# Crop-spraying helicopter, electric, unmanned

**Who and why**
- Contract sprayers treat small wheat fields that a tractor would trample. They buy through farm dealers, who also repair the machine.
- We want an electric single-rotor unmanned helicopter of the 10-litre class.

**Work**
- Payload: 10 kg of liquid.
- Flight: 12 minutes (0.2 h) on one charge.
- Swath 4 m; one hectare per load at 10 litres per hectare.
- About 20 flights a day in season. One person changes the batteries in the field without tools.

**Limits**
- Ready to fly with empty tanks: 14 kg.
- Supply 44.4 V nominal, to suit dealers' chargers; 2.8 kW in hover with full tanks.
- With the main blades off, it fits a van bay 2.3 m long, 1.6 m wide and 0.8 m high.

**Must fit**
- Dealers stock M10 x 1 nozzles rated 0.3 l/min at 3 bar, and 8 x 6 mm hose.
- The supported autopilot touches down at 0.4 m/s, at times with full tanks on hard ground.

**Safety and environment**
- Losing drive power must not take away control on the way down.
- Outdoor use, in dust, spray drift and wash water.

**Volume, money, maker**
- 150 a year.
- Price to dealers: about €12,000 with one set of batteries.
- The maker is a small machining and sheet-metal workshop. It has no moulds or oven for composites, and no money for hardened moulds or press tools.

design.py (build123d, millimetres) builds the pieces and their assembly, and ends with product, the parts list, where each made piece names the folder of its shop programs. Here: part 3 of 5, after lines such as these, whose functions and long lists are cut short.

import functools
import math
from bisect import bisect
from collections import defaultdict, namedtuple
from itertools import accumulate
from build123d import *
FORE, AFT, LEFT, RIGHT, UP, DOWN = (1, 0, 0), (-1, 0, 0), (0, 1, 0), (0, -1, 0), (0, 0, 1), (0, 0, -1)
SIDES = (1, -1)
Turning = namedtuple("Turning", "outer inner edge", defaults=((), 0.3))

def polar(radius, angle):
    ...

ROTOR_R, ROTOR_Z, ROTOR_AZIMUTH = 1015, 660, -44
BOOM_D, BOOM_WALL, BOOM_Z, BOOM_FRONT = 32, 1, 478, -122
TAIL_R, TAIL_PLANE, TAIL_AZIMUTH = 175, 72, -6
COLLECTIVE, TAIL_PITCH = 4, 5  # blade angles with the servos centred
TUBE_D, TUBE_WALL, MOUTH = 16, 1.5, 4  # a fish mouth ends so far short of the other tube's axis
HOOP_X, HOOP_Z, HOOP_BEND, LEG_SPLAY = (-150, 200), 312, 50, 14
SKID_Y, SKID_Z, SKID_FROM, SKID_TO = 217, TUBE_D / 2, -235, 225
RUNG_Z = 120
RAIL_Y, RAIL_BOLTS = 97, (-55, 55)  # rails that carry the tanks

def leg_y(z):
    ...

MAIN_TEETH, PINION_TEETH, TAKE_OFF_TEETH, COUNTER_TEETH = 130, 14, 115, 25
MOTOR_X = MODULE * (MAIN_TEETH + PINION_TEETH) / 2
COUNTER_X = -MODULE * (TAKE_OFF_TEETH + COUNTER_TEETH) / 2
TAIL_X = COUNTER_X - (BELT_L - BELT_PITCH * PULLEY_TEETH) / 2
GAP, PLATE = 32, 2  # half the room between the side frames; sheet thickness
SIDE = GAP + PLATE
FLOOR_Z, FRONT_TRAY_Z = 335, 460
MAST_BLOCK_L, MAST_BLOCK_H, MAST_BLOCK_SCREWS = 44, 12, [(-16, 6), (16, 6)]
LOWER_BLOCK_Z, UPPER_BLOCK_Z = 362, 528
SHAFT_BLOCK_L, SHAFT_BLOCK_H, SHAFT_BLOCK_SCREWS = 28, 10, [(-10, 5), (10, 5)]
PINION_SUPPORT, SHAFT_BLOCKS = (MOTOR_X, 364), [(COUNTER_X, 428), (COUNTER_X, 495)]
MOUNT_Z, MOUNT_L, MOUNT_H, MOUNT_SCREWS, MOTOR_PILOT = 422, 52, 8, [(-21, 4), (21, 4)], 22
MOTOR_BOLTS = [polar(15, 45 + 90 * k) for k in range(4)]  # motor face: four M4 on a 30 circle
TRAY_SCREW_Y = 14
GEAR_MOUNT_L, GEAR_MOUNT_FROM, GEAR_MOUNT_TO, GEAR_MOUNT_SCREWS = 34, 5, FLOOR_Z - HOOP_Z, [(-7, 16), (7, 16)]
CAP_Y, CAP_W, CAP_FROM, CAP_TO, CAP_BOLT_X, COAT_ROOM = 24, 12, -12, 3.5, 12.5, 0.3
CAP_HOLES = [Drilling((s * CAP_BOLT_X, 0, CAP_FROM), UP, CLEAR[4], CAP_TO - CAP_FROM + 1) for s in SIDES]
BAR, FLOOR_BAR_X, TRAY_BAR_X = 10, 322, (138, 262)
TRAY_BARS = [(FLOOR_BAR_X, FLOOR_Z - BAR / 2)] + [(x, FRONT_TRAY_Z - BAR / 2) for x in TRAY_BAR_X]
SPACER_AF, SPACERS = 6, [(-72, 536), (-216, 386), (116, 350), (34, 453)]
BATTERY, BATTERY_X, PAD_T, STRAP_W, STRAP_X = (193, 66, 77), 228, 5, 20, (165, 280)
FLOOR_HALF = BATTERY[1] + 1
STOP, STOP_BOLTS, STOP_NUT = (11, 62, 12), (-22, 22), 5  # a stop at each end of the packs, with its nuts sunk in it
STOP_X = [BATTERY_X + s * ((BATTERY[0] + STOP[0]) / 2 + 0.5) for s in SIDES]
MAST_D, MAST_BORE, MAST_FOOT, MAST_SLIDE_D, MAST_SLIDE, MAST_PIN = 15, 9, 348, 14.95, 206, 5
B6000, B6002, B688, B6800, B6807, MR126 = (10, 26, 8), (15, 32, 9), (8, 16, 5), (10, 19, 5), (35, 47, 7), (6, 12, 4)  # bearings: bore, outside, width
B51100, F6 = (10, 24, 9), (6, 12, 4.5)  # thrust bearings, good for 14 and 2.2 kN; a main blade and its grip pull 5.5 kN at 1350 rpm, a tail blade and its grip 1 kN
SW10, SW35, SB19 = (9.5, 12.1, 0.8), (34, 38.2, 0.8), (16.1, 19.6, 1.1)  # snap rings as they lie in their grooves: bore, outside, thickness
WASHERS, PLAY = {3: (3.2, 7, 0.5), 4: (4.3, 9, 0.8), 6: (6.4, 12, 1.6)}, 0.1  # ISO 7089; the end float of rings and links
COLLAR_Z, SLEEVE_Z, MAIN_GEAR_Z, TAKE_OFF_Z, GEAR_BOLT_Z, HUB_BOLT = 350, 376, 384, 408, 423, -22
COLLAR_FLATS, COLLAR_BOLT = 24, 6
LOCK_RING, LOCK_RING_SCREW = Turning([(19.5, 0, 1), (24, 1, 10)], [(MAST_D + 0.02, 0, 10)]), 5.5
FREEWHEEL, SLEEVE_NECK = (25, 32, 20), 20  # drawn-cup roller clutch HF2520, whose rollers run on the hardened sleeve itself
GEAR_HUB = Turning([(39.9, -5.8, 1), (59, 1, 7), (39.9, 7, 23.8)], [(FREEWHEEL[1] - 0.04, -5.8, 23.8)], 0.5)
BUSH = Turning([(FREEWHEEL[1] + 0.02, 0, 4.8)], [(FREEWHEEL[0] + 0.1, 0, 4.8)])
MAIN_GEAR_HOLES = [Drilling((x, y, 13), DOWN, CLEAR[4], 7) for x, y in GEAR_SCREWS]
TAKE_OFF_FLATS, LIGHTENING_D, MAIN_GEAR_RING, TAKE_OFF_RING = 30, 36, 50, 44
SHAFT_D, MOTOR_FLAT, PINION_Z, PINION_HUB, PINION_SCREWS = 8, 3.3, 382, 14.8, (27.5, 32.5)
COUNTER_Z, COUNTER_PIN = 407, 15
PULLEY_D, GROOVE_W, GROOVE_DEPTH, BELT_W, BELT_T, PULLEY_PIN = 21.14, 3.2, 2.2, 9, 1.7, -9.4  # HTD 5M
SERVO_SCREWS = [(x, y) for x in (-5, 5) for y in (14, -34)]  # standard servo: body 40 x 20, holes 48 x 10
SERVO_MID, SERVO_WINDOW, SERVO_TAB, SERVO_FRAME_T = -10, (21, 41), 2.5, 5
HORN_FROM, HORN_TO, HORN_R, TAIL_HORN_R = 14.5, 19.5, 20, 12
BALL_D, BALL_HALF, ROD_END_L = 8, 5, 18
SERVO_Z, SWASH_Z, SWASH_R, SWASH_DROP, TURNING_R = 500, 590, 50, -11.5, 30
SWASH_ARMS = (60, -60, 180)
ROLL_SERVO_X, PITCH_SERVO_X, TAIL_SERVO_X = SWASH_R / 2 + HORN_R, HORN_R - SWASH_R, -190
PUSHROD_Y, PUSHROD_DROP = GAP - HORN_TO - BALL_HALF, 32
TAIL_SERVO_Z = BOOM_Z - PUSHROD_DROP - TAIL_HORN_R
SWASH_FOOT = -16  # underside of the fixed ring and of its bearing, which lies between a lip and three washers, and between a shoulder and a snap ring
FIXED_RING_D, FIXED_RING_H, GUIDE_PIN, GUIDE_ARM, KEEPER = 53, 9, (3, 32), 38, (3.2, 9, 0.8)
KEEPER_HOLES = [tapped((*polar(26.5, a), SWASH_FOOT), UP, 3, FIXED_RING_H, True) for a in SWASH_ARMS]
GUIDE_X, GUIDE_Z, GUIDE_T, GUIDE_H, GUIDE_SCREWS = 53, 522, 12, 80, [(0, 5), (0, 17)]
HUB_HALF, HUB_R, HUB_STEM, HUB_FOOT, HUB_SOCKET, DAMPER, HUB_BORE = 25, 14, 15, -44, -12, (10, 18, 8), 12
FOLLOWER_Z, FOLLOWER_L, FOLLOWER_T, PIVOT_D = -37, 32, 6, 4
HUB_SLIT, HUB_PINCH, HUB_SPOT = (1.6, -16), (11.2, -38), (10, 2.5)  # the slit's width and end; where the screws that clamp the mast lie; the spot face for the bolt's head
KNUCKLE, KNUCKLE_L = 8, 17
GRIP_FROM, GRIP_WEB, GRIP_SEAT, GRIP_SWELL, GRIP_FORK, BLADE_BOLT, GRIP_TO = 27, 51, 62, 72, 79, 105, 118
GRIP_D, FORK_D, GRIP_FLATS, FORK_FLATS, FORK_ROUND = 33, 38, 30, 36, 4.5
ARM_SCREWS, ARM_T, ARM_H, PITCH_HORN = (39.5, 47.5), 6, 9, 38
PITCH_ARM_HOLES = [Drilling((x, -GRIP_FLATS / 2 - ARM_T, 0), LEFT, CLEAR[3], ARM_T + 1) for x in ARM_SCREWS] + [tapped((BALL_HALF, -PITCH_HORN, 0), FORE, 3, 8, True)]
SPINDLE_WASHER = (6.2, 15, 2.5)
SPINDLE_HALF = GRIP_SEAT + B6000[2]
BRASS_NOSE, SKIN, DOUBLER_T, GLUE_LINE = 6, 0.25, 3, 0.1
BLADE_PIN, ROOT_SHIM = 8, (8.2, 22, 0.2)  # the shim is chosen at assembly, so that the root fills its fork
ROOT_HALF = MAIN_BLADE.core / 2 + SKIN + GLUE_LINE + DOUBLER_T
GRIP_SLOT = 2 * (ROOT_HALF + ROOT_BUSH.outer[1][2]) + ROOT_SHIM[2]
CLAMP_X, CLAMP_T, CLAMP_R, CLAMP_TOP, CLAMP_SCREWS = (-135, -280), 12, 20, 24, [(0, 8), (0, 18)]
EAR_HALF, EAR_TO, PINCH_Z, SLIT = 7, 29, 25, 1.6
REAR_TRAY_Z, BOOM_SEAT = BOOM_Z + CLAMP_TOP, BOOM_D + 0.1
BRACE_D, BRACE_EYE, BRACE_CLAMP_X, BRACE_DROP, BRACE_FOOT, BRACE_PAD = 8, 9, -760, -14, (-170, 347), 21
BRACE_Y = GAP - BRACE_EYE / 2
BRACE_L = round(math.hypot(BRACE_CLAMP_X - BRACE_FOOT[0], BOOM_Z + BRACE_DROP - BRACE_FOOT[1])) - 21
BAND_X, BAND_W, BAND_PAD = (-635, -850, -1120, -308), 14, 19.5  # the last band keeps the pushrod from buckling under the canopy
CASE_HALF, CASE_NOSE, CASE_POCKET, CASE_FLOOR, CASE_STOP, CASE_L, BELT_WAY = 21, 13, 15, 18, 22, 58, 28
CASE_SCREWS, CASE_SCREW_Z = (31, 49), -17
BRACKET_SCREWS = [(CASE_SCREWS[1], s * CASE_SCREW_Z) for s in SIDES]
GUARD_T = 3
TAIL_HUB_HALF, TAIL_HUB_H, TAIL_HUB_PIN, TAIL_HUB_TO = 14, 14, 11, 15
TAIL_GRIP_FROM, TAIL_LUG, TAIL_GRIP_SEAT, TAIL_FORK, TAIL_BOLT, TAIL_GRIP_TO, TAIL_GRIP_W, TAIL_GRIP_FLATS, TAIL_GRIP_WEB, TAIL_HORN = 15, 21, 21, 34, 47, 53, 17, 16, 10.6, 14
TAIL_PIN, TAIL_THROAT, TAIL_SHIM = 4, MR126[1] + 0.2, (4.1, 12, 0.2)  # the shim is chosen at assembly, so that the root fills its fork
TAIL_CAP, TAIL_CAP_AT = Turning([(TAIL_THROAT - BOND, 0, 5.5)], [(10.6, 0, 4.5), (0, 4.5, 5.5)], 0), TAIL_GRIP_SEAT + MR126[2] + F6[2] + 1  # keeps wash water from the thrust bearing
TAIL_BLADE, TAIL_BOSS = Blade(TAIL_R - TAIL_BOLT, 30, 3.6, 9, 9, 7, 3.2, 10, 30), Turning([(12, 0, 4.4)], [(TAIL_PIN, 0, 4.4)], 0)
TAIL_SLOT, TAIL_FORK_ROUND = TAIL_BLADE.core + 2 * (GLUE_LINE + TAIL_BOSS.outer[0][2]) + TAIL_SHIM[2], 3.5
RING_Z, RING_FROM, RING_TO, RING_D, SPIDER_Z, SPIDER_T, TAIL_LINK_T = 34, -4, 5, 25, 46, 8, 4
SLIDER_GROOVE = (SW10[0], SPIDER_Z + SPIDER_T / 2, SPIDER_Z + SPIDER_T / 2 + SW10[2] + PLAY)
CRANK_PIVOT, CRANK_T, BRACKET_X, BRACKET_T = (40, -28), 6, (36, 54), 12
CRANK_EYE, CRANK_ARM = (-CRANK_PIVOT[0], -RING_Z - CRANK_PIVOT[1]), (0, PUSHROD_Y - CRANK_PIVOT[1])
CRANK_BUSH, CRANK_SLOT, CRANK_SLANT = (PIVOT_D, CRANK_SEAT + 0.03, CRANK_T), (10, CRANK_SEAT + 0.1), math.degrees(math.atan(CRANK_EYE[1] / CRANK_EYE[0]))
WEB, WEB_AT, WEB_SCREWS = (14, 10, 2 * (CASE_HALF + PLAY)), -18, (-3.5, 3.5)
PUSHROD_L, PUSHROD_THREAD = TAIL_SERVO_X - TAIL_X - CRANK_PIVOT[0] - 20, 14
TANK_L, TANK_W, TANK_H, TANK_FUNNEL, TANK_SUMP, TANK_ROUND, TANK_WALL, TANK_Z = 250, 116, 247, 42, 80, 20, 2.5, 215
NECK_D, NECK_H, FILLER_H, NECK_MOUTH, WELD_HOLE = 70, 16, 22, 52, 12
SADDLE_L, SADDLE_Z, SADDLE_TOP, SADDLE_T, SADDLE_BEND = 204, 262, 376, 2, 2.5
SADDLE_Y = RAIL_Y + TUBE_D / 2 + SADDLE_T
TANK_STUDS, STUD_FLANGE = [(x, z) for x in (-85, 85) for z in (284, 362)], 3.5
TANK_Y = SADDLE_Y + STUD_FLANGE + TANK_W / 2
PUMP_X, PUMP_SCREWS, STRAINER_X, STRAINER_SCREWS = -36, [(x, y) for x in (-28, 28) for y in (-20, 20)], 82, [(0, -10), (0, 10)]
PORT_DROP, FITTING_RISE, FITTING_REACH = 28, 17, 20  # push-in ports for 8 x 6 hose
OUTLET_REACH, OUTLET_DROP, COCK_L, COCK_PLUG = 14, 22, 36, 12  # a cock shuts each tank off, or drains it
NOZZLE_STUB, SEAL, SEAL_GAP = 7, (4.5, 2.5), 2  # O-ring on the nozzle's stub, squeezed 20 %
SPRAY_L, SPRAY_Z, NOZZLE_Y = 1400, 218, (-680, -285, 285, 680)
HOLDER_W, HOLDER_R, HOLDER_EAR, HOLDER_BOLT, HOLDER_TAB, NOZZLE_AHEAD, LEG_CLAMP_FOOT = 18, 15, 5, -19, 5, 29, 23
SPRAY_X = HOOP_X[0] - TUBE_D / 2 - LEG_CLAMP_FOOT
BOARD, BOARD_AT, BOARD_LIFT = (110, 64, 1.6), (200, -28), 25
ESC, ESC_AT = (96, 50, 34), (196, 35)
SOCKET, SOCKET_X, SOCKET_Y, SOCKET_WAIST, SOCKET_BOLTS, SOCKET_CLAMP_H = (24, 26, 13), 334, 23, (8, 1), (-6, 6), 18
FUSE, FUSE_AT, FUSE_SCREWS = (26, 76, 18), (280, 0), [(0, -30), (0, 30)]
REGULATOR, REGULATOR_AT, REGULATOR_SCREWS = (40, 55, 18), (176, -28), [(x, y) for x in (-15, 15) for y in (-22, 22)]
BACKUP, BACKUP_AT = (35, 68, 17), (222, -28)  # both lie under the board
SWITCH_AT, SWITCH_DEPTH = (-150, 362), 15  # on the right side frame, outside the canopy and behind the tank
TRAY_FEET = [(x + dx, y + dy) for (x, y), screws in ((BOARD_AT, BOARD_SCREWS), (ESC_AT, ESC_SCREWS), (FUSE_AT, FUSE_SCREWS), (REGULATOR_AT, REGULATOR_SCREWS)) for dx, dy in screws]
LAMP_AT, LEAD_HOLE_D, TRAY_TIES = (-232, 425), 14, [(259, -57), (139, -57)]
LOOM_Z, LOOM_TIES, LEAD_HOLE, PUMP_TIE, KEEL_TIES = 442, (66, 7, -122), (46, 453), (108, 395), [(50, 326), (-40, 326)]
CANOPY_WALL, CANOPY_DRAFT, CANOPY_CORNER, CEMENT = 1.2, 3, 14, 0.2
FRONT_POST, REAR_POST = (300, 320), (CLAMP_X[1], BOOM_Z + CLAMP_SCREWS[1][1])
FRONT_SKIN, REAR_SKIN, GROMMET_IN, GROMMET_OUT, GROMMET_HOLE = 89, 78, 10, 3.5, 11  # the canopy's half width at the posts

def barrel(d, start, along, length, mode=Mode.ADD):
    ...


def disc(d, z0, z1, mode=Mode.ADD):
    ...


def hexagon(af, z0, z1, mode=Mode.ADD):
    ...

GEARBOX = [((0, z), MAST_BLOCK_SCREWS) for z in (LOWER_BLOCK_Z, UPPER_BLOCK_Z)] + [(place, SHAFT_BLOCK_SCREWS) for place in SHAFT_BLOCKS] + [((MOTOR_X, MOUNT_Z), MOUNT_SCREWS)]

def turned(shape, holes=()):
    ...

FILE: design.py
def make_feed_tee():
    """Stands in a nozzle holder on a blind stud; fed from ahead."""
    with BuildPart() as tee:
        hexagon(15, 0, 9)
        disc(14.5, 9, FITTING_RISE + 8)
        disc(10, -HOLDER_TAB - 6, 0)
        barrel(14, (0, -FITTING_REACH, FITTING_RISE), LEFT, 2 * FITTING_REACH)
        barrel(13, (0, 0, FITTING_RISE), FORE, FITTING_REACH)
        barrel(6, (0, -FITTING_REACH, FITTING_RISE), LEFT, 2 * FITTING_REACH, Mode.SUBTRACT)
        barrel(5.8, (0, 0, FITTING_RISE), FORE, FITTING_REACH, Mode.SUBTRACT)
    return tee.part


def make_hex_sleeve(af, bore, height):
    with BuildPart() as sleeve:
        hexagon(af, 0, height)
        disc(bore, 0, height, Mode.SUBTRACT)
    return sleeve.part


def make_nozzle_seal():
    with BuildPart() as seal:
        Torus(sum(SEAL) / 2, SEAL[1] / 2)
    return seal.part


def make_lead_grommet():
    return turned(Turning([(LEAD_HOLE_D + 3, -PLATE - 1.5, -PLATE), (LEAD_HOLE_D, -PLATE, 0), (LEAD_HOLE_D + 3, 0, 1.5)], [(LEAD_HOLE_D - 3, -PLATE - 1.5, 1.5)], 0.7))


# ================================================================ Where each copy goes, what it moves with, and the order of assembly
PLACES, BODIES, JOINS, JOINTS, LOOPS, ORDER, DRIVES = defaultdict(list), defaultdict(list, frame=[]), [], [], [], [], []


def at(point, z=UP, x=None):
    return Location(Plane(point, x_dir=x, z_dir=z))


def spot(place, x=0, y=0, z=0):
    return (place * Pos(x, y, z)).position


def way(place, direction):
    return spot(place, *direction) - place.position


def put(piece, place, body="frame"):
    PLACES[piece].append(place)
    BODIES[body].append(name := f"{piece}-{len(PLACES[piece])}")
    return name


def place_of(name):
    piece, _, number = name.rpartition("-")
    return PLACES[piece][int(number) - 1]


def step(names, source=None, travel=40):
    names = [names] if isinstance(names, str) else list(names)
    return {"put": names, "from": list(source), "travel": travel} if source is not None else {"put": names}


def lead_along(name, *moves):
    """A step whose way in bends; the moves count from its place outward."""
    return {"put": [name], "path": list(moves)}


def drive_in(names, travel=None):
    """Steps for screws, nuts and pins: each comes along its own axis."""
    sets = defaultdict(list)
    for name in [names] if isinstance(names, str) else names:
        sets[tuple(round(v, 5) + 0.0 for v in way(place_of(name), UP))].append(name)
    return [step(same, source, travel or 20) for source, same in sets.items()]


def group(name, steps):
    ORDER.append({"group": name, "steps": steps})
    return "@" + name


def join(kind, *pairs):
    JOINS.extend([a, b, kind] for a, b in pairs)


def joint(name, kind, on, point, axis, **more):
    JOINTS.append({"name": name, "type": kind, "on": on, "moves": name, "at": list(point), "axis": list(axis), **more})


def screw(size, length, place, body="frame"):
    return put(f"Screw M{size}x{length}, thread lock", place, body)


def bolt(size, length, place, grip, body="frame"):
    """A cap screw and its lock nut, grip apart; gives their steps."""
    nut = put(f"Lock nut M{size}", place * at((0, 0, -grip), DOWN), body)
    return drive_in(screw(size, length, place, body), length + 2) + drive_in(nut, length - grip + 2)


def fitted_bolt(piece, size, place, grip, body):
    """A shoulder screw whose plain shank takes the shear, with its washer and lock nut grip from the head; gives their steps."""
    far = place * at((0, 0, -grip), DOWN)
    return [*drive_in(put(piece, place, body), grip + 15), *drive_in(put(f"Washer M{size}", far, body), 12), *drive_in(put(f"Lock nut M{size}", far * Pos(0, 0, WASHERS[size][2]), body), 10)]


def bearing(name, place, inner_body, outer_body, seat=None, shaft=None, kind="press"):
    rings = [put(f"Bearing {name} inner ring", place, inner_body), put(f"Bearing {name} outer ring", place, outer_body)]
    join(kind, *[(ring, other) for ring, other in zip(rings, (shaft, seat)) if other])
    return rings


def rod_end(centre, axis, toward, ball_body, link_body):
    """Eye and ball, and the screw through the ball; its head lies along the axis."""
    along = (Vector(toward) - Vector(centre)).normalized()
    eye = put("Rod end", at(centre, Vector(axis) - along * along.dot(Vector(axis)), along), link_body)
    return [eye, put("Rod end ball", at(centre, axis), ball_body)], screw(3, 16, at(centre, axis) * Pos(0, 0, BALL_HALF), ball_body)


def ball_link(name, length, foot, foot_axis, foot_body, head, head_axis, head_body):
    """Two rod ends on a threaded rod; gives the group and its two screws."""
    along = (head - foot).normalized()
    lower, lower_screw = rod_end(foot, foot_axis, head, foot_body, name)
    upper, upper_screw = rod_end(head, head_axis, foot, head_body, name)
    rod = put(f"Link rod M3x{length}", at((foot + head + along * length) / 2, along), name)
    joint(name, "ball", foot_body, foot, along)
    LOOPS.append({"between": [name, head_body], "type": "ball", "at": list(head), "axis": list(head_axis)})
    return group(name, [step(rod), step(lower, -along, 15), step(upper, along, 15)]), lower_screw, upper_screw


def side_screws(x, z, spots, side, length=8):
    piece = "Fitted screw, thread lock" if ((x, z), spots) in GEARBOX else f"Screw M3x{length}, thread lock"
    return [put(piece, at((x + dx, side * SIDE, z + dz), (0, side, 0))) for dx, dz in spots if (x + dx, z + dz) != REAR_POST]


def shaft_block(name, place, shaft):
    part = put("Shaft block", place)
    return group(name, [step(part), step(bearing("688", place * Pos(0, 0, SHAFT_BLOCK_H - B688[2]), shaft, "frame", part), way(place, UP))])


FLIP = Rot(180, 0, 0)
HEAD = Pos(0, 0, ROTOR_Z) * Rot(0, 0, ROTOR_AZIMUTH)
SWASH = Pos(0, 0, SWASH_Z)
CASE = Pos(TAIL_X, 0, BOOM_Z)
TAIL = CASE * Rot(90, 0, 0)
TAIL_ROTOR = TAIL * Rot(0, 0, TAIL_AZIMUTH)
SERVOS = {"left servo": at((ROLL_SERVO_X, SIDE, SERVO_Z), LEFT, AFT), "right servo": at((ROLL_SERVO_X, -SIDE, SERVO_Z), RIGHT, FORE),
          "rear servo": at((PITCH_SERVO_X, GAP, SERVO_Z), RIGHT, FORE), "tail servo": at((TAIL_SERVO_X, GAP, TAIL_SERVO_Z), RIGHT, UP)}


def landing_gear():
    hoops = [put("Hoop", Pos(x, 0, 0)) for x in HOOP_X]
    rungs = [put("Rung", Pos(HOOP_X[0], s * leg_y(RUNG_Z), RUNG_Z) * Rot(s * LEG_SPLAY, 0, 0)) for s in SIDES]
    rails = [put("Tank rail", Pos(HOOP_X[0], s * RAIL_Y, HOOP_Z) * Rot(90, 0, 0)) for s in SIDES]
    skids = [put("Skid", Pos(SKID_FROM, s * SKID_Y, SKID_Z)) for s in SIDES]
    join("weld", *[(hoop, other) for hoop in hoops for other in rungs + rails + skids])
    sleeves = [(put("Tube sleeve", at((x, s * leg_y(SPRAY_Z), SPRAY_Z), FORE)), hoop) for x, hoop in zip(HOOP_X, hoops) for s in SIDES]
    sleeves += [(put("Tube sleeve", at((x, s * RAIL_Y, HOOP_Z), LEFT)), rail) for s, rail in zip(SIDES, rails) for x in RAIL_BOLTS]
    join("weld", *sleeves)
    plugs = [(put("Skid plug", at((x, s * SKID_Y, SKID_Z), out)), skid) for s, skid in zip(SIDES, skids) for x, out in ((SKID_FROM, AFT), (SKID_TO, FORE))]
    join("press", *plugs)
    ORDER.extend([step(hoops[0]), step(rungs + rails, FORE), step(hoops[1], FORE), step(skids, DOWN), *drive_in([sleeve for sleeve, _ in sleeves]), *drive_in([plug for plug, _ in plugs])])


def servo(name):
    """The outer two sit on the outside of their side frame, the others on its inside."""
    seat, outside = SERVOS[name], name in ("left servo", "right servo")
    kind, swing, rated, peak, speed = ("Tail", 27, 0.8, 2, 1000) if name == "tail servo" else ("Cyclic", 35, 1.5, 3.5, 600)
    unit = [put(f"{kind} servo", seat), put(f"{kind} servo shaft", seat, name)]
    backing = put("Servo frame", seat * Pos(0, 0, -PLATE - SERVO_FRAME_T if outside else SERVO_TAB))
    screws = [screw(3, 10, seat * (Pos(x, y, SERVO_TAB) if outside else Pos(x, y, -PLATE) * FLIP)) for x, y in SERVO_SCREWS]
    joint(name, "hinge", "frame", seat.position, LEFT, range=[-swing, swing])
    DRIVES.append({"joint": name, "by": unit, "rated": rated, "peak": peak, "speed": speed})
    return [step(unit, way(seat, UP)), step(backing, way(seat, DOWN if outside else UP)), *drive_in(screws)]


def frame():
    left, right = (put("Side frame", at((0, y, 0), RIGHT, FORE)) for y in (SIDE, -GAP))
    held, blocks = [], []

    def between(name, x, z, spots):
        blocks.append(name)
        held.append((x, z, spots))

    for name, place, z in (("lower mast block", Pos(0, 0, MAST_BLOCK_H) * FLIP, LOWER_BLOCK_Z), ("upper mast block", Pos(), UPPER_BLOCK_Z)):
        part = put("Mast block", Pos(0, 0, z) * place)
        rings = bearing("6002", place_of(part) * Pos(0, 0, MAST_BLOCK_H - B6002[2]), "rotor", "frame", part)
        between(group(name, [step(part), step(rings, way(place, UP))]), 0, z, MAST_BLOCK_SCREWS)
    for (x, z), name, place in zip(SHAFT_BLOCKS, ("lower countershaft block", "upper countershaft block"), (Pos(0, 0, SHAFT_BLOCK_H) * FLIP, Pos())):
        between(shaft_block(name, Pos(x, 0, z) * place, "countershaft"), x, z, SHAFT_BLOCK_SCREWS)
    for piece, spots, screws in (("Gear mount", [(x, HOOP_Z) for x in HOOP_X], GEAR_MOUNT_SCREWS), ("Tray bar", TRAY_BARS, [(0, 0)]), ("Frame spacer", SPACERS, [(0, 0)]),
                                 ("Boom clamp", [(x, BOOM_Z) for x in CLAMP_X], CLAMP_SCREWS)):
        for x, z in spots:
            between(put(piece, Pos(x, 0, z)), x, z, screws)
    panel = at((SWITCH_AT[0], -SIDE, SWITCH_AT[1]), RIGHT, UP)
    right_side = group("right side", [step(right), *servo("right servo"), step(put("Arming switch", panel), LEFT), *drive_in(put("Switch boot", panel))])
    screws = {s: [name for x, z, spots in held for name in side_screws(x, z, spots, s)] for s in SIDES}
    posts = [put(piece, at((x, s * SIDE, z), (0, s, 0))) for piece, (x, z) in (("Front post", FRONT_POST), ("Rear post", REAR_POST)) for s in SIDES]
    post_screws = [screw(3, 10, at((FRONT_POST[0], s * GAP, FRONT_POST[1]), (0, -s, 0))) for s in SIDES]
    studs = [put("Post stud, thread lock", at((REAR_POST[0], s * (SIDE + 8), REAR_POST[1]), (0, s, 0))) for s in SIDES]
    grommets = [put("Lead grommet", at((LEAD_HOLE[0], s * SIDE, LEAD_HOLE[1]), (0, s, 0))) for s in SIDES]
    join("snap", *zip(grommets, (left, right)))
    floor = put("Floor", Pos(0, 0, FLOOR_Z))
    floor_screws = [screw(3, 8, Pos(x, s * TRAY_SCREW_Y, FLOOR_Z + PLATE)) for x in (*HOOP_X, FLOOR_BAR_X) for s in SIDES]
    pads = [put("Battery pad", Pos(x, 0, FLOOR_Z + PLATE)) for x in STRAP_X]
    join("glue", *[(pad, floor) for pad in pads])
    stops = [step([put("Battery stop", Pos(x, 0, FLOOR_Z + PLATE)) for x in STOP_X], UP, 15),
             *[s for x in STOP_X for y in STOP_BOLTS for s in bolt(3, 12, Pos(x, y, FLOOR_Z) * FLIP, PLATE + STOP_NUT)]]
    built = group("frame", [step(left), *servo("left servo"), *servo("rear servo"), *servo("tail servo"), *[step(name, RIGHT) for name in blocks], *drive_in(screws[1]),
                            step(right_side, RIGHT), *drive_in(screws[-1]), *drive_in(studs + grommets), *drive_in(posts), *drive_in(post_screws, 12),
                            step(floor, FORE, 520), *drive_in(floor_screws, 12), step(pads, UP, 10), *stops])
    caps = [put("Hoop cap", Pos(x, s * CAP_Y, HOOP_Z)) for x in HOOP_X for s in SIDES]
    ORDER.extend([step(built, UP), step(caps, DOWN), *drive_in([screw(4, 25, place_of(cap) * at(hole.at, DOWN)) for cap in caps for hole in CAP_HOLES], 30)])
    join("clamp", *[(cap, f"Hoop-{k // 2 + 1}") for k, cap in enumerate(caps)])


def pulley(place, body):
    """Gives the group, and the pin that ties it to its shaft."""
    wheel, flange, pin = put("Pulley", place, body), put("Pulley flange", place, body), put("Spring pin", place * at((0, 0, PULLEY_PIN), RIGHT), body)
    join("press", (flange, wheel), (pin, wheel))
    return group(f"{body} pulley", [step(wheel), step(flange, way(place, UP), 15)]), pin


def main_drive():
    joint("rotor", "hinge", "frame", (0, 0, ROTOR_Z), DOWN)
    joint("motor", "hinge", "frame", (MOTOR_X, 0, MOUNT_Z), UP)
    joint("countershaft", "hinge", "frame", (COUNTER_X, 0, BOOM_Z), UP)
    wheel = Pos(0, 0, MAIN_GEAR_Z)
    foot, bush_h = GEAR_HUB.outer[0][1], BUSH.outer[0][2]
    hub, gear = put("Gear hub", wheel, "rotor"), put("Main gear", wheel, "rotor")
    clutch = put("Freewheel", wheel * Pos(0, 0, foot + bush_h), "rotor")
    bushes = [put("Hub bush", wheel * Pos(0, 0, foot + z), "rotor") for z in (0, bush_h + FREEWHEEL[2])]
    sleeve, take_off = put("Freewheel sleeve", Pos(0, 0, SLEEVE_Z), "rotor"), put("Take-off gear", Pos(0, 0, TAKE_OFF_Z), "rotor")
    join("press", *[(part, hub) for part in (clutch, *bushes)])  # the rollers wedge on the sleeve under drive, and let the rotor overrun; the clutch is one piece, drawn engaged
    stack = group("gear stack", [step(hub), step(clutch, UP), step(bushes[0], DOWN), step(bushes[1], UP), step(gear, UP),
                                 *drive_in([screw(4, 12, wheel * Pos(hole.at), "rotor") for hole in MAIN_GEAR_HOLES]), step(sleeve, DOWN, 60), step(take_off, UP)])
    ORDER.extend([step(stack, RIGHT, 130), step(put("Mast", Pos(0, 0, MAST_FOOT), "rotor"), UP, 210),
                  *fitted_bolt("Gear bolt", 4, at((0, -TAKE_OFF_FLATS / 2, GEAR_BOLT_Z), RIGHT), TAKE_OFF_FLATS, "rotor"), step(put("Mast collar", Pos(0, 0, COLLAR_Z), "rotor"), DOWN, 50),
                  *bolt(4, 30, at((0, -COLLAR_FLATS / 2, COLLAR_Z + COLLAR_BOLT), RIGHT), COLLAR_FLATS, "rotor")])

    lock = Pos(0, 0, UPPER_BLOCK_Z + MAST_BLOCK_H)
    ORDER.extend([step(put("Lock ring", lock, "rotor"), UP, 120),
                  *drive_in([put("Set screw, thread lock", lock * Rot(0, 0, a) * at((MAST_D / 2 + 4, 0, LOCK_RING_SCREW), FORE), "rotor") for a in (0, 90)], 8)])

    face = Pos(MOTOR_X, 0, MOUNT_Z + MOUNT_H)
    in_mesh = Rot(0, 0, 180 / PINION_TEETH)
    motor, driver = [put("Motor stator", face), put("Motor bell", face * in_mesh, "motor")], Pos(MOTOR_X, 0, PINION_Z) * in_mesh
    DRIVES.append({"joint": "rotor", "by": motor, "rated": 20, "peak": 36, "speed": 1350 * 6})  # hovering with full tanks takes 17 N m
    unit = group("motor", [step(put("Motor mount", Pos(MOTOR_X, 0, MOUNT_Z))), step(motor, UP, 70),
                           *drive_in([screw(4, 16, face * at((x, y, -MOUNT_H), DOWN)) for x, y in MOTOR_BOLTS]),
                           step(put("Motor pinion", driver, "motor"), DOWN, 60),
                           *drive_in([put("Pinion screw, thread lock", driver * at((0, MOTOR_FLAT + 4, z), LEFT), "motor") for z in PINION_SCREWS], 8)])
    ORDER.extend([step(unit, UP, 190), *drive_in([name for s in SIDES for name in side_screws(MOTOR_X, MOUNT_Z, MOUNT_SCREWS, s)])])
    # The third bearing of the motor's shaft finds its place on that shaft, and is then screwed fast through clearance holes.
    support = shaft_block("pinion support", Pos(PINION_SUPPORT[0], 0, PINION_SUPPORT[1]), "motor")
    ORDER.extend([lead_along(support, (0, 0, -7), (60, 0, 0)), *drive_in([name for s in SIDES for name in side_screws(*PINION_SUPPORT, SHAFT_BLOCK_SCREWS, s, 10)])])


def tail_drive():
    """The endless belt is drawn through the boom and looped over the loose pulleys; then the shafts go through them."""
    counter = Pos(COUNTER_X, 0, COUNTER_Z)
    pinion, pin = put("Take-off pinion", counter, "countershaft"), put("Spring pin", counter * at((0, 0, COUNTER_PIN), RIGHT), "countershaft")
    join("press", (pin, pinion))
    front_pulley, pulley_pin = pulley(Pos(COUNTER_X, 0, BOOM_Z), "countershaft")
    rear_pulley, rear_pin = pulley(TAIL_ROTOR, "tail rotor")
    ORDER.extend([lead_along(front_pulley, (-8, 0, -10), (0, -60, 0)), step(rear_pulley, AFT), {"put": [put("Tail belt", Pos(COUNTER_X, 0, BOOM_Z))], "in_place": "threaded"},
                  step(pinion, AFT), step(put("Countershaft", counter, "countershaft"), UP, 150), step(put("Tail shaft", TAIL_ROTOR, "tail rotor"), RIGHT, 50),
                  *drive_in([pin, pulley_pin, rear_pin], 16)])

def tail_grip(number):
    """One of the four; gives the steps that fit it to the hub."""
    name, arm = f"tail grip {number}", TAIL_ROTOR * Rot(0, 0, 90 * number)
    axis = arm * Pos(0, 0, TAIL_PLANE)
    held, out = axis * Rot(-TAIL_PITCH, 0, 0), way(arm, FORE)

    def station(radius):
        return axis * at((radius, 0, 0), FORE)

    grip = put("Tail grip", held, name)
    inner, outer = (bearing("MR126", station(r), "tail rotor", name, grip) for r in (TAIL_GRIP_FROM, TAIL_GRIP_SEAT))
    shim = put("Tail bearing shim", station(TAIL_GRIP_SEAT + MR126[2]), name)
    thrust = [put("Tail thrust bearing housing washer", station(TAIL_GRIP_SEAT + MR126[2] + 0.5), name),
              put("Tail thrust bearing shaft washer", station(TAIL_GRIP_SEAT + MR126[2] + 0.5), "tail rotor")]
    cap = put("Tail grip cap", station(TAIL_CAP_AT), name)
    join("glue", (cap, grip))  # neutral silicone sealant
    joint(name, "hinge", "tail rotor", axis.position, out)
    built = group(name, [step(grip), step(inner, -out), step(outer, out), step(shim, out), step(thrust, out)])
    return [step(put("Tail hub shim", station(TAIL_HUB_HALF), "tail rotor"), out), step(built, out), *drive_in(put("Tail spindle, thread lock", station(TAIL_HUB_HALF), "tail rotor"), 50),
            *drive_in(cap, 30)]


def tail_link(number, slider):
    name, grip = f"tail link {number}", place_of(f"Tail grip-{number}")
    foot, head, out = spot(slider * Rot(0, 0, 90 * number), TAIL_LUG, TAIL_HORN, SPIDER_Z), spot(grip, TAIL_LUG, TAIL_HORN), way(grip, FORE)
    link = put("Tail link", at(foot + out * PLAY, out, head - foot), name)
    joint(name, "hinge", "pitch slider", foot, out)
    LOOPS.append({"between": [name, f"tail grip {number}"], "at": list(head), "axis": list(out)})
    return [step(link, out, 6), *drive_in([put("Short pivot screw, thread lock", at(foot, out), "pitch slider"), put("Short pivot screw, thread lock", at(head, out), f"tail grip {number}")], 12)]


def tail():
    joint("tail rotor", "hinge", "frame", spot(TAIL, 0, 0, TAIL_PLANE), RIGHT)
    joint("pitch slider", "slide", "tail rotor", spot(TAIL, 0, 0, RING_Z), RIGHT)
    joint("pitch ring", "hinge", "pitch slider", spot(TAIL, 0, 0, RING_Z), RIGHT)
    case = put("Tail case", CASE)
    shell = [step(case)] + [step(bearing("F688", CASE * at((0, s * (CASE_POCKET - 1.1), 0), (0, s, 0)), "tail rotor", "frame", case), (0, -s, 0), 8) for s in SIDES]

    sleeve, spider = put("Pitch slider", TAIL_ROTOR, "pitch slider"), put("Pitch spider", TAIL_ROTOR * Pos(0, 0, SPIDER_Z), "pitch slider")
    ring = put("Pitch ring", TAIL * Pos(0, 0, RING_Z), "pitch ring")
    rings = bearing("6800", TAIL * Pos(0, 0, RING_Z - B6800[2] / 2), "pitch slider", "pitch ring", ring, sleeve, "glue")
    clips = [put("Bore snap ring", TAIL * Pos(0, 0, RING_Z + B6800[2] / 2), "pitch ring"), put("Slider snap ring", TAIL_ROTOR * Pos(0, 0, SLIDER_GROOVE[1]), "pitch slider")]
    join("glue", (spider, sleeve))  # retaining compound
    join("snap", *zip(clips, (ring, sleeve)))
    slider = group("pitch slider", [step(ring), step(rings, RIGHT), step(clips[0], RIGHT), step(sleeve, LEFT), step(spider, RIGHT), step(clips[1], RIGHT)])

    crank, upper = (CASE * Pos(*CRANK_PIVOT, z) for z in (-WEB[2] / 2 - CRANK_T, WEB[2] / 2))
    web = CASE * Pos(*CRANK_PIVOT) * Rot(0, 0, CRANK_SLANT) * Pos(WEB_AT, 0, 0)
    arms, bushes = [put("Bellcrank", crank, "bellcrank"), put("Fork arm", upper, "bellcrank")], [put("Fork bush", place, "bellcrank") for place in (crank, upper)]
    lugs, pivots = ([CASE * at((x, y, s * CASE_HALF), (0, 0, s)) for s in SIDES] for x, y in ((0, -RING_Z), CRANK_PIVOT))
    join("press", *zip(bushes, arms))
    joint("bellcrank", "hinge", "frame", crank.position, UP)
    LOOPS.extend({"between": ["bellcrank", "pitch ring"], "type": "slot", "at": list(spot(lug, z=CRANK_T / 2)), "along": list(way(web, FORE)), "axis": UP} for lug in lugs)
    fork = group("pitch fork", [step(put("Fork web", web, "bellcrank")), step(arms[0], DOWN), step(arms[1], UP), step(bushes[0], DOWN), step(bushes[1], UP),
                                *drive_in([screw(3, 12, web * at((x, 0, s * (WEB[2] / 2 + CRANK_T)), (0, 0, s)), "bellcrank") for x in WEB_SCREWS for s in SIDES])])
    steps = [step(put("Crank bracket", CASE), RIGHT), *drive_in([screw(3, 20, CASE * at((x, -CASE_HALF - BRACKET_T, z), RIGHT)) for x, z in BRACKET_SCREWS], 22),
             step(fork, RIGHT, 100), *drive_in([put("Pivot screw, thread lock", place) for place in pivots]), step(slider, RIGHT, 70),
             *drive_in([put("Fork bush", lug * Pos(0, 0, PLAY), "pitch ring") for lug in lugs]), *drive_in([put("Pivot screw, thread lock", lug, "pitch ring") for lug in lugs])]

    hub = put("Tail hub", TAIL_ROTOR * Pos(0, 0, TAIL_PLANE), "tail rotor")
    hub_pin = put("Spring pin", place_of(hub) * at((0, 0, TAIL_HUB_PIN), LEFT), "tail rotor")
    join("press", (hub_pin, hub))
    steps += [step(hub, RIGHT), *drive_in(hub_pin), *[s for k in range(1, 5) for s in tail_grip(k)], *[s for k in range(1, 5) for s in tail_link(k, TAIL_ROTOR)],
              step(put("Tail guard", CASE * at((0, CASE_HALF + GUARD_T, 0), RIGHT, FORE)), LEFT),
              *drive_in([screw(3, 10, CASE * at((x, CASE_HALF + GUARD_T, CASE_SCREW_Z), LEFT)) for x in CASE_SCREWS])]

    boom = put("Tail boom", CASE * at((CASE_STOP, 0, 0), FORE))
    shell += [step(boom, FORE), *drive_in([screw(3, 12, CASE * at((x, -EAR_HALF, PINCH_Z), RIGHT)) for x in CASE_SCREWS])]
    fittings = {x: put("Boom band", Pos(x, 0, BOOM_Z)) for x in BAND_X} | {BRACE_CLAMP_X: put("Brace clamp", Pos(BRACE_CLAMP_X, 0, BOOM_Z))}
    for x in sorted(fittings):
        shell.append(step(fittings[x], FORE, BOOM_FRONT - x + 20))
        shell += bolt(3, 16, Pos(x, PINCH_Z - 1, BOOM_Z + HOLDER_EAR), 2 * HOLDER_EAR) if x in BAND_X else drive_in(screw(3, 12, at((x, -EAR_HALF, BOOM_Z - PINCH_Z), RIGHT)))
    join("clamp", *[(part, boom) for part in (case, *fittings.values(), "Boom clamp-1", "Boom clamp-2")])
    ORDER.append(step(group("boom", shell), AFT, 200))
    tail_drive()
    ORDER.extend(drive_in([screw(3, 12, at((x, -EAR_HALF, BOOM_Z - PINCH_Z), RIGHT)) for x in CLAMP_X], 45) + steps)  # clamped with the boom pulled aft against the belt

    for s in SIDES:
        foot, head = Vector(BRACE_FOOT[0], s * BRACE_Y, BRACE_FOOT[1]), Vector(BRACE_CLAMP_X, s * BRACE_Y, BOOM_Z + BRACE_DROP)
        along = (head - foot).normalized()
        brace = put("Boom brace", at((foot + head - along * BRACE_L) / 2, along))
        ends = [put("Brace end", at(point, inward, inward.cross(Vector(LEFT)))) for point, inward in ((foot, along), (head, -along))]
        join("glue", *[(end, brace) for end in ends])
        built = group(f"brace {s}", [step(brace), step(ends[0], -along), step(ends[1], along)])
        ORDER.extend([step(built, AFT, 50), *bolt(3, 16, at((foot.X, s * SIDE, foot.Z), (0, s, 0)), PLATE + BRACE_EYE), *drive_in(screw(3, 16, at((head.X, s * GAP, head.Z), (0, s, 0))))])

    front, rear = Vector(TAIL_SERVO_X, PUSHROD_Y, BOOM_Z - PUSHROD_DROP), spot(crank, *CRANK_ARM, -BALL_HALF)
    along = (rear - front).normalized()
    front_end, front_screw = rod_end(front, RIGHT, rear, "tail servo", "pushrod")
    rear_end, rear_screw = rod_end(rear, DOWN, front, "bellcrank", "pushrod")
    joint("pushrod", "ball", "tail servo", front, along)
    LOOPS.append({"between": ["pushrod", "bellcrank"], "type": "ball", "at": list(rear), "axis": UP})
    seat = SERVOS["tail servo"]
    ORDER.extend([step(put("Servo horn", seat, "tail servo"), RIGHT, 20), *drive_in(screw(3, 8, seat * Pos(0, 0, HORN_TO), "tail servo")), step(front_end, RIGHT, 15), *drive_in(front_screw),
                  step(put("Pushrod", at((front + rear - along * PUSHROD_L) / 2, along), "pushrod"), along, PUSHROD_L + 100), step(rear_end, along), *drive_in(rear_screw)])


def main_grip(number):
    name, axis = f"grip {number}", HEAD * Rot(0, 0, 180 * number)
    held, out = axis * Rot(-COLLECTIVE, 0, 0), way(axis, FORE)

    def station(radius):
        return axis * at((radius, 0, 0), FORE)

    grip = put("Main grip", held * Rot(0, 90, 0), name)
    inner, outer = bearing("6000", station(GRIP_FROM), "rotor", name, grip), bearing("6000", station(GRIP_SEAT), "rotor", name)
    thrust = [put("Thrust bearing housing washer", station(GRIP_WEB), name), put("Thrust bearing shaft washer", station(GRIP_WEB), "rotor")]
    joint(name, "hinge", "rotor", axis.position, -out)
    built = group(name, [step(grip), step(inner, -out), step(put("Pitch arm", held, name), way(held, RIGHT)),
                         *drive_in([screw(3, 12, held * at(hole.at, RIGHT), name) for hole in PITCH_ARM_HOLES[:2]])])
    return [step(put("Hub spacer", station(HUB_HALF), "rotor"), out, 60), step(built, out, 60), step(thrust, out, 80), step(put("Hub spacer", station(GRIP_WEB + B51100[2]), "rotor"), out, 70),
            step(outer, out, 70), step(put("Spindle washer", station(SPINDLE_HALF), "rotor"), out, 60),
            *drive_in(put("Spindle screw, 12.9, thread lock", station(SPINDLE_HALF + SPINDLE_WASHER[2]), "rotor"), 70)]


def follower(number):
    arm, link, side = f"follower {number}", f"follower link {number}", HEAD * Rot(0, 0, 180 * number)
    pivot, across = side * Pos(0, 0, FOLLOWER_Z), way(side, LEFT)
    elbow, ball = spot(pivot, FOLLOWER_L), spot(side, TURNING_R, 0, SWASH_Z - ROTOR_Z)
    along = (ball - elbow).normalized()
    end, ball_screw = rod_end(ball, way(side, FORE), elbow, "swash turning ring", link)
    joint(arm, "hinge", "rotor", pivot.position, across)
    joint(link, "hinge", arm, elbow, across)
    LOOPS.append({"between": [link, "swash turning ring"], "type": "ball", "at": list(ball), "axis": list(way(side, FORE))})
    built = group(arm, [step(put("Follower knuckle", at(elbow, along.cross(across), along), link)), step(put("Link rod M3x16", at(elbow + along * 23, along), link), along), step(end, along),
                        step(put("Follower arm", pivot, arm), across), *drive_in(put("Pivot screw, thread lock", at(elbow + across * KNUCKLE / 2, across), link))])
    return [step(built, way(side, FORE)), *drive_in(put("Pivot screw, thread lock", pivot * at((0, HUB_R, 0), LEFT), "rotor"), 14), *drive_in(ball_screw)]


def head():
    joint("collective", "slide", "rotor", SWASH.position, UP)
    joint("swash turning ring", "ball", "collective", SWASH.position, UP)
    joint("swash fixed ring", "hinge", "swash turning ring", SWASH.position, UP)
    turning, fixed = put("Swash turning ring", SWASH * Rot(0, 0, ROTOR_AZIMUTH), "swash turning ring"), put("Swash fixed ring", SWASH, "swash fixed ring")
    centre = [put("Swash ball", SWASH, "collective"), put("Swash socket", SWASH, "swash turning ring")]
    rings = bearing("6807", SWASH * Pos(0, 0, SWASH_FOOT), "swash turning ring", "swash fixed ring", fixed, turning, "glue")  # retaining compound
    pin = put("Guide pin", SWASH * at((GUIDE_ARM - 8, 0, SWASH_DROP), FORE), "swash fixed ring")
    join("press", (centre[1], turning))
    join("glue", (pin, fixed))  # retaining compound
    ball = SWASH * at((GUIDE_X, 0, SWASH_DROP), FORE)
    joint("guide ball", "slide", "swash fixed ring", ball.position, FORE)
    LOOPS.append({"between": ["frame", "guide ball"], "type": "slot", "at": list(ball.position), "along": UP, "axis": FORE})
    guide = group("swash guide", [step(put("Swash guide", Pos(GUIDE_X, 0, GUIDE_Z))), step(put("Guide ball", ball, "guide ball"), UP)])
    keepers, clip = [SWASH * at(hole.at, DOWN) for hole in KEEPER_HOLES], put("Swash snap ring", SWASH * Pos(0, 0, SWASH_FOOT - SW35[2]), "swash turning ring")
    join("snap", (clip, turning))
    built = group("swashplate", [step(fixed), step(rings, DOWN), *drive_in([put("Keeper washer", place, "swash fixed ring") for place in keepers]),
                                 *drive_in([screw(3, 8, place * Pos(0, 0, KEEPER[2]), "swash fixed ring") for place in keepers]),
                                 step(turning, UP), step(clip, DOWN), step(centre, UP), *drive_in(pin), step(guide, FORE)])
    ORDER.extend([step(built, UP, 130), *drive_in([name for s in SIDES for name in side_screws(GUIDE_X, GUIDE_Z, GUIDE_SCREWS, s)])])

    for name, angle in zip(("left servo", "right servo", "rear servo"), SWASH_ARMS):
        out = way(SERVOS[name], UP)
        seat, outer_side = at(SERVOS[name].position, out, AFT), name == "rear servo"
        foot = spot(seat, HORN_R, 0, HORN_TO + BALL_HALF if outer_side else HORN_FROM - BALL_HALF)
        facing = out if outer_side else -out
        link, lower, upper = ball_link(f"{name} link", 60, foot, facing, name, spot(SWASH, *polar(SWASH_R, angle), SWASH_DROP), Vector(*polar(1, angle)), "swash fixed ring")
        built = group(f"{name} horn", [step(put("Servo horn", seat, name)), step(link, facing), *drive_in(lower)])
        ORDER.extend([lead_along(built, (0, -25, 0), (-8, 0, 0), (0, 0, 130)) if outer_side else step(built, out, 12),
                      *drive_in(screw(3, 8, seat * Pos(0, 0, HORN_TO), name), 12), *drive_in(upper)])

    hub, along = put("Rotor hub", HEAD, "rotor"), way(HEAD, FORE)
    dampers = [put("Damper", HEAD * at((s * (HUB_HALF - DAMPER[2]), 0, 0), (s, 0, 0)), "rotor") for s in SIDES]
    join("press", *[(damper, hub) for damper in dampers])  # the spindle's few degrees of teeter in them have no joint
    built = group("head", [step(hub), *drive_in(dampers), step(put("Spindle", HEAD * Rot(0, 90, 0), "rotor"), along, 100), *main_grip(1), *main_grip(2)])
    join("clamp", (hub, "Mast-1"))
    ORDER.extend([step(built, UP), *fitted_bolt("Hub bolt", 4, HEAD * at((0, HUB_R - HUB_SPOT[1], HUB_BOLT), LEFT), 2 * HUB_R - HUB_SPOT[1], "rotor"),
                  *drive_in([screw(3, 25, HEAD * at((-s * HUB_PINCH[0], s * HUB_R, HUB_PINCH[1]), (0, s, 0)), "rotor") for s in SIDES], 30)])
    for number in (1, 2):
        ORDER.extend(follower(number))
    for number in (1, 2):
        side = HEAD * Rot(0, 0, 180 * number)
        link, lower, upper = ball_link(f"pitch link {number}", 50, spot(side, 0, -TURNING_R, SWASH_Z - ROTOR_Z), way(side, RIGHT), "swash turning ring",
                                       spot(side * Rot(-COLLECTIVE, 0, 0), 0, -PITCH_HORN), way(side, AFT), f"grip {number}")
        ORDER.extend([step(link, way(side, RIGHT), 20), *drive_in([lower, upper])])


def spray_system():
    base = Pos(0, 0, SADDLE_Z)
    screws = [screw(3, 8, base * Pos(x0 + x, y, SADDLE_T)) for x0, spots in ((PUMP_X, PUMP_SCREWS), (STRAINER_X, STRAINER_SCREWS)) for x, y in spots]
    built = group("saddle", [step(put("Tank saddle", base)), step([put("Pump", base * Pos(PUMP_X, 0, 0)), put("Strainer", base * Pos(STRAINER_X, 0, 0))], DOWN), *drive_in(screws)])
    ORDER.extend([step(built, DOWN, 130), *drive_in([put("Rail screw", at((x, s * SADDLE_Y, HOOP_Z), (0, s, 0))) for x in RAIL_BOLTS for s in SIDES], 30),
                  *[lead_along(put("Lock nut M4", at((x, s * (RAIL_Y - TUBE_D / 2), HOOP_Z), (0, -s, 0))), (0, -12 * s, 0), (0, 0, 80)) for x in RAIL_BOLTS for s in SIDES]])
    for s in SIDES:
        seat = Pos(0, s * TANK_Y, TANK_Z)
        tank, outlet, neck = put("Tank", seat * Rot(0, 0, 90 + 90 * s)), put("Tank outlet", seat), put("Filler neck", seat * Pos(0, 0, TANK_H + NECK_H))
        studs = [put("Tank stud", at((x, s * (SADDLE_Y + STUD_FLANGE), z), (0, -s, 0))) for x, z in TANK_STUDS]
        join("weld", *[(part, tank) for part in (outlet, neck, *studs)])  # spin welded
        name, port = "left cock" if s > 0 else "right cock", seat * Pos(OUTLET_REACH, 0, -OUTLET_DROP)
        cock = [put("Tank cock", port), put("Cock plug", port * Pos(COCK_PLUG, 0, 0), name)]
        joint(name, "hinge", "frame", spot(port, COCK_PLUG), UP, range=[0, 90], holds_by=cock)
        built = group(f"tank {s}", [step(tank), *drive_in(studs), step(outlet, DOWN), step(cock, FORE), step(neck, UP), step(put("Tank cap", place_of(neck) * Pos(0, 0, FILLER_H)), UP)])
        inside = [at((x, s * (SADDLE_Y - SADDLE_T), z), (0, -s, 0)) for x, z in TANK_STUDS]
        ORDER.extend([step(built, (0, s, 0), 130), *drive_in([put("Washer M6", place) for place in inside], 12), *drive_in([put("Lock nut M6", place * Pos(0, 0, 1.6)) for place in inside], 12)])

    boom = put("Spray boom", at((SPRAY_X, -SPRAY_L / 2, SPRAY_Z), LEFT))
    steps, legs = [step(boom)], [s * leg_y(SPRAY_Z) for s in SIDES]
    for y in sorted([0, *legs, *NOZZLE_Y], key=abs):
        seat = Pos(SPRAY_X, y, SPRAY_Z)
        collar = put("Leg clamp" if y in legs else "Nozzle holder", seat)
        under, over = (seat * Pos(NOZZLE_AHEAD, 0, s * HOLDER_TAB / 2) for s in (-1, 1))
        join("clamp", (collar, boom))
        steps += [step(collar, LEFT if y >= 0 else RIGHT, SPRAY_L / 2 - abs(y) + 20), *bolt(3, 16, seat * Pos(HOLDER_BOLT, 0, HOLDER_EAR), 2 * HOLDER_EAR)]
        if y in legs:
            insert = put("Clamp insert", seat * at((LEG_CLAMP_FOOT, 0, 0), FORE))
            join("press", (insert, collar))  # knurled, and set with heat
            steps += drive_in(insert)
        elif y == 0:
            steps += [step(put("Feed tee", over), UP), *drive_in(put("Feed tee nut", under * FLIP))]
        else:
            fitting = put("Nozzle elbow", over * Rot(0, 0, 180 * (y > 0))) if abs(y) == max(NOZZLE_Y) else put("Nozzle tee", over)
            steps += [step(put("Nozzle", under), DOWN), step(put("Nozzle seal", over * Pos(0, 0, NOZZLE_STUB + SEAL_GAP / 2)), UP), step(fitting, UP)]
    plugs = [put("Boom plug", at((SPRAY_X, s * SPRAY_L / 2, SPRAY_Z), (0, s, 0))) for s in SIDES]
    join("press", *[(plug, boom) for plug in plugs])
    built = group("spray boom", steps + drive_in(plugs))
    ORDER.extend([step(built, AFT, 90), *drive_in([screw(4, 25, at((HOOP_X[0] + TUBE_D / 2, y, SPRAY_Z), FORE)) for y in legs], 28)])


TRAY_TOP, AVIONICS_Z, BATTERY_Z = FRONT_TRAY_Z + PLATE, REAR_TRAY_Z + PLATE, FLOOR_Z + PLATE + PAD_T
AUTOPILOT, AUTOPILOT_X, RECEIVER, RECEIVER_X, COMPASS, LAMP, TAPE = (60, 44, 18), -182, (24, 36, 12), -260, (26, 22, 9), (24, 24, 8), 3


def electrics():
    board, bridge, feet = Pos(*BOARD_AT, TRAY_TOP), Pos(SOCKET_X, 0, TRAY_TOP), [Pos(x, y, TRAY_TOP) for x, y in TRAY_FEET]
    front_tray, sockets = put("Front tray", Pos(0, 0, FRONT_TRAY_Z)), [put("Battery socket", bridge * Pos(0, s * SOCKET_Y)) for s in SIDES]
    units = [put(piece, Pos(*place, TRAY_TOP)) for piece, place in (("Speed controller", ESC_AT), ("Main fuse", FUSE_AT), ("Servo regulator", REGULATOR_AT))]
    built = group("front tray", [step(front_tray), step(units + [put("Board spacer", foot) for foot in feet[:4]], UP), *drive_in([screw(3, 8, foot * Pos(0, 0, -PLATE) * FLIP) for foot in feet]),
                                 step(sockets, UP), step(put("Socket clamp", bridge), UP),
                                 *[s for x in SOCKET_BOLTS for s in bolt(3, 25, bridge * Pos(x, 0, SOCKET_CLAMP_H), SOCKET_CLAMP_H + PLATE)]])
    backup, band = put("Backup battery", Pos(*BACKUP_AT, TRAY_TOP + TAPE)), put("Backup strap", Pos(*BACKUP_AT, FRONT_TRAY_Z) * Rot(0, 0, 90))
    cushion = put("Backup pad", Pos(*BACKUP_AT, TRAY_TOP))
    join("glue", (cushion, front_tray))
    join("tie", (band, backup), (band, front_tray))
    ORDER.extend([step(built, UP), *drive_in([screw(3, 8, Pos(x, s * TRAY_SCREW_Y, TRAY_TOP)) for x in TRAY_BAR_X for s in SIDES]), step(cushion, UP),
                  step(put("Power board", board * Pos(0, 0, BOARD_LIFT) * Rot(0, 0, 180)), UP), *drive_in([screw(3, 8, foot * Pos(0, 0, BOARD_LIFT + BOARD[2])) for foot in feet[:4]]),
                  step(backup, RIGHT, 75), {"put": [band], "in_place": "tied"}])
    tray, pad = put("Avionics tray", Pos(0, 0, REAR_TRAY_Z)), put("Damping pad", Pos(AUTOPILOT_X, 0, AVIONICS_Z))
    stuck = [(put("Autopilot", Pos(AUTOPILOT_X, 0, AVIONICS_Z + TAPE)), pad), (put("Receiver", Pos(RECEIVER_X, 0, AVIONICS_Z)), tray),
             (put("Compass", Pos(BAND_X[0], 0, BOOM_Z + BAND_PAD)), "Boom band-1"), (put("Satellite antenna", Pos(BRACE_CLAMP_X, 0, BOOM_Z + BRACE_PAD)), "Brace clamp-1"),
             (put("Telemetry radio", at((BAND_X[1], -BAND_PAD, BOOM_Z), RIGHT, FORE)), "Boom band-2"), (put("Status lamp", at((LAMP_AT[0], -SIDE, LAMP_AT[1]), RIGHT, FORE)), "Side frame-2")]
    join("glue", (pad, tray), *stuck)  # acrylic foam tape
    ORDER.extend([step(tray, UP), *drive_in([screw(3, 8, Pos(x, s * TRAY_SCREW_Y, AVIONICS_Z)) for x in CLAMP_X for s in SIDES]), step(pad, UP), *drive_in([unit for unit, _ in stuck])])
    packs = [put("Battery", Pos(BATTERY_X, s * (FLOOR_HALF - BATTERY[1] / 2), BATTERY_Z)) for s in SIDES]
    straps = [put("Battery strap", Pos(x, 0, FLOOR_Z)) for x in STRAP_X]
    join("tie", *[(strap, part) for strap in straps for part in (*packs, "Floor-1")])
    plugs = [put("Battery plug", place_of(socket) * Pos(SOCKET[0], 0, 0)) for socket in sockets]
    join("press", *zip(plugs, sockets))  # sprung contacts that a hand pulls apart
    ORDER.extend([{"put": packs, "path": [(0, 0, STOP[2] - PAD_T + 0.5), (220, 0, 0)]}, {"put": straps, "in_place": "tied"}, step(plugs, FORE, 15)])


def canopy_and_blades():
    halves = [put(piece, Pos(0, s * CEMENT / 2, 0) * Rot(90, 0, 0)) for s, piece in zip(SIDES, ("Canopy left", "Canopy right"))]
    seats = [(at((x, s * skin, z), (0, s, 0)), half) for (x, z), skin in ((FRONT_POST, FRONT_SKIN), (REAR_POST, REAR_SKIN)) for s, half in zip(SIDES, halves)]
    grommets = [(put("Canopy grommet", seat), half) for seat, half in seats]
    tapes = [put(piece, Rot(90, 0, 0)) for piece in ("Crown tape", "Keel tape")]
    join("glue", halves, *[(tape, half) for tape in tapes for half in halves])  # gap-filling methacrylate adhesive, with the halves held in a cradle
    join("snap", *grommets)
    built = group("canopy", [step(halves[0]), step(halves[1], RIGHT), *[lead_along(tape, (0, 0, -10 * s), (-950, 0, 0)) for s, tape in zip(SIDES, tapes)],
                             *[step(grommet, way(place_of(grommet), DOWN), 20) for grommet, _ in grommets]])
    ORDER.extend([step(built, FORE, 720), *drive_in([put("Thumb screw", seat * Pos(0, 0, GROMMET_OUT)) for seat, _ in seats])])
    # Each blade can swing on its bolt against the fork's friction; it counts to its grip
    for number in (1, 2):
        name, fork = f"grip {number}", HEAD * Rot(0, 0, 180 * number) * Rot(-COLLECTIVE, 0, 0) * Pos(BLADE_BOLT, 0, 0)
        root, up = fork * Pos(0, 0, -ROOT_SHIM[2] / 2), way(fork, UP)
        blade, weight, skins = put("Main blade", root, name), put("Nose weight", root, name), [put(piece, root, name) for piece in ("Upper skin", "Lower skin")]
        doublers, bushes = ([put(piece, root * turn * Pos(0, 0, z), name) for turn in (Pos(), FLIP)] for piece, z in (("Root doubler", ROOT_HALF - DOUBLER_T), ("Root bush", ROOT_HALF)))
        join("glue", *[(part, blade) for part in (weight, *skins, *bushes)], *[(skin, weight) for skin in skins], *zip(doublers, skins), *zip(bushes, doublers))  # epoxy
        built = group(f"blade {number}", [step(blade), step(weight, way(root, RIGHT)), step(skins[0], up), step(skins[1], -up), *drive_in(doublers), *drive_in(bushes)])
        ORDER.extend([step(built, way(root, FORE)), step(put("Root shim", fork * Pos(0, 0, GRIP_SLOT / 2 - ROOT_SHIM[2]), name), way(root, RIGHT)),
                      *fitted_bolt("Blade bolt", 6, fork * Pos(0, 0, FORK_FLATS / 2), FORK_FLATS, name)])
    for number in range(1, 5):
        name, fork = f"tail grip {number}", place_of(f"Tail grip-{number}") * Pos(TAIL_BOLT, 0, 0)
        root = fork * Pos(0, 0, -TAIL_SHIM[2] / 2)
        blade, bosses = put("Tail blade", root * FLIP, name), [put("Tail root boss", root * turn * Pos(0, 0, TAIL_BLADE.core / 2 + GLUE_LINE), name) for turn in (Pos(), FLIP)]
        join("glue", *[(boss, blade) for boss in bosses])  # epoxy, cured on a pin
        ORDER.extend([step(group(f"tail blade {number}", [step(blade), *drive_in(bosses)]), way(root, FORE)),
                      step(put("Tail root shim", fork * Pos(0, 0, TAIL_SLOT / 2 - TAIL_SHIM[2]), name), way(root, RIGHT)),
                      *fitted_bolt("Tail blade bolt", 3, fork * Pos(0, 0, TAIL_GRIP_W / 2), TAIL_GRIP_W, name)])


def assemble():
    for section in (landing_gear, frame, main_drive, tail, head, spray_system, electrics, canopy_and_blades):
        section()


# ================================================================ Wiring and hoses
# 44.4 V: two 6S packs in series, to the fuse box, where each branch has a fuse of its own. Pulling a plug cuts all three.
# The packs have no cut-off of their own, which would drop the aircraft: the autopilot reads their voltage and lands, and the charger balances the cells.
# 44.4 V, 63 A in the hover and 135 A for seconds, fused with 150 A: the speed controller, and three phases on to the motor. The arming switch opens its throttle line, which stops the motor.
# 44.4 V, 1.6 A and 4 A at peaks, fused with 7.5 A: the servo regulator.
# 44.4 V, 0.7 A, fused with 5 A: the board's converter, whose 12 V, 2.1 A go to the pump alone, through a fuse of 4 A and a MOSFET.
# 8 V, 8 A with all servos at their rated torque and 19 A at their peak: from the regulator or, if that or the packs fail, from the backup battery, each through a 30 A diode on the board.
#   It feeds the four servos (position feedback inside), each fused with 6.3 A, and through a resetting fuse of 1.1 A the autopilot and the speed controller's opto input.
# 5 V, 0.5 A, from the autopilot: receiver, status lamp, compass and satellite receiver (CAN), and the telemetry radio (serial).
def end(on, by, point, out, row=None, **more):
    return {"on": on, "by": by, "at": list(point), "out": out, **({"row": row} if row else {}), **more}


def on_board(ref):
    return {"board": "Power board-1", "ref": ref, "keyed": "label"}


def tie(on, point, along):
    return {"tie": on, "at": list(point), "along": along}


def tray_tie(number):
    x, y = TRAY_TIES[number]
    return tie("Front tray-1", (x, y - 8, FRONT_TRAY_Z + PLATE / 2), AFT)


def covered(cover, *via):
    return {"via": list(via), "cover": cover}


def harness(name, ends, runs, wires, holds=None, after="Status lamp-1"):
    return {"name": name, "after": after, "ends": ends, "holds": holds or {}, "runs": runs, "wires": wires}


def pin_to_pin(a, b, size, *cores):
    """A core is (net, colour, amps); None leaves its pin out."""
    return [[core[0], f"{a}.{pin}", f"{b}.{pin}", f"{size} {core[1]}", core[2]] for pin, core in enumerate(cores, 1) if core]
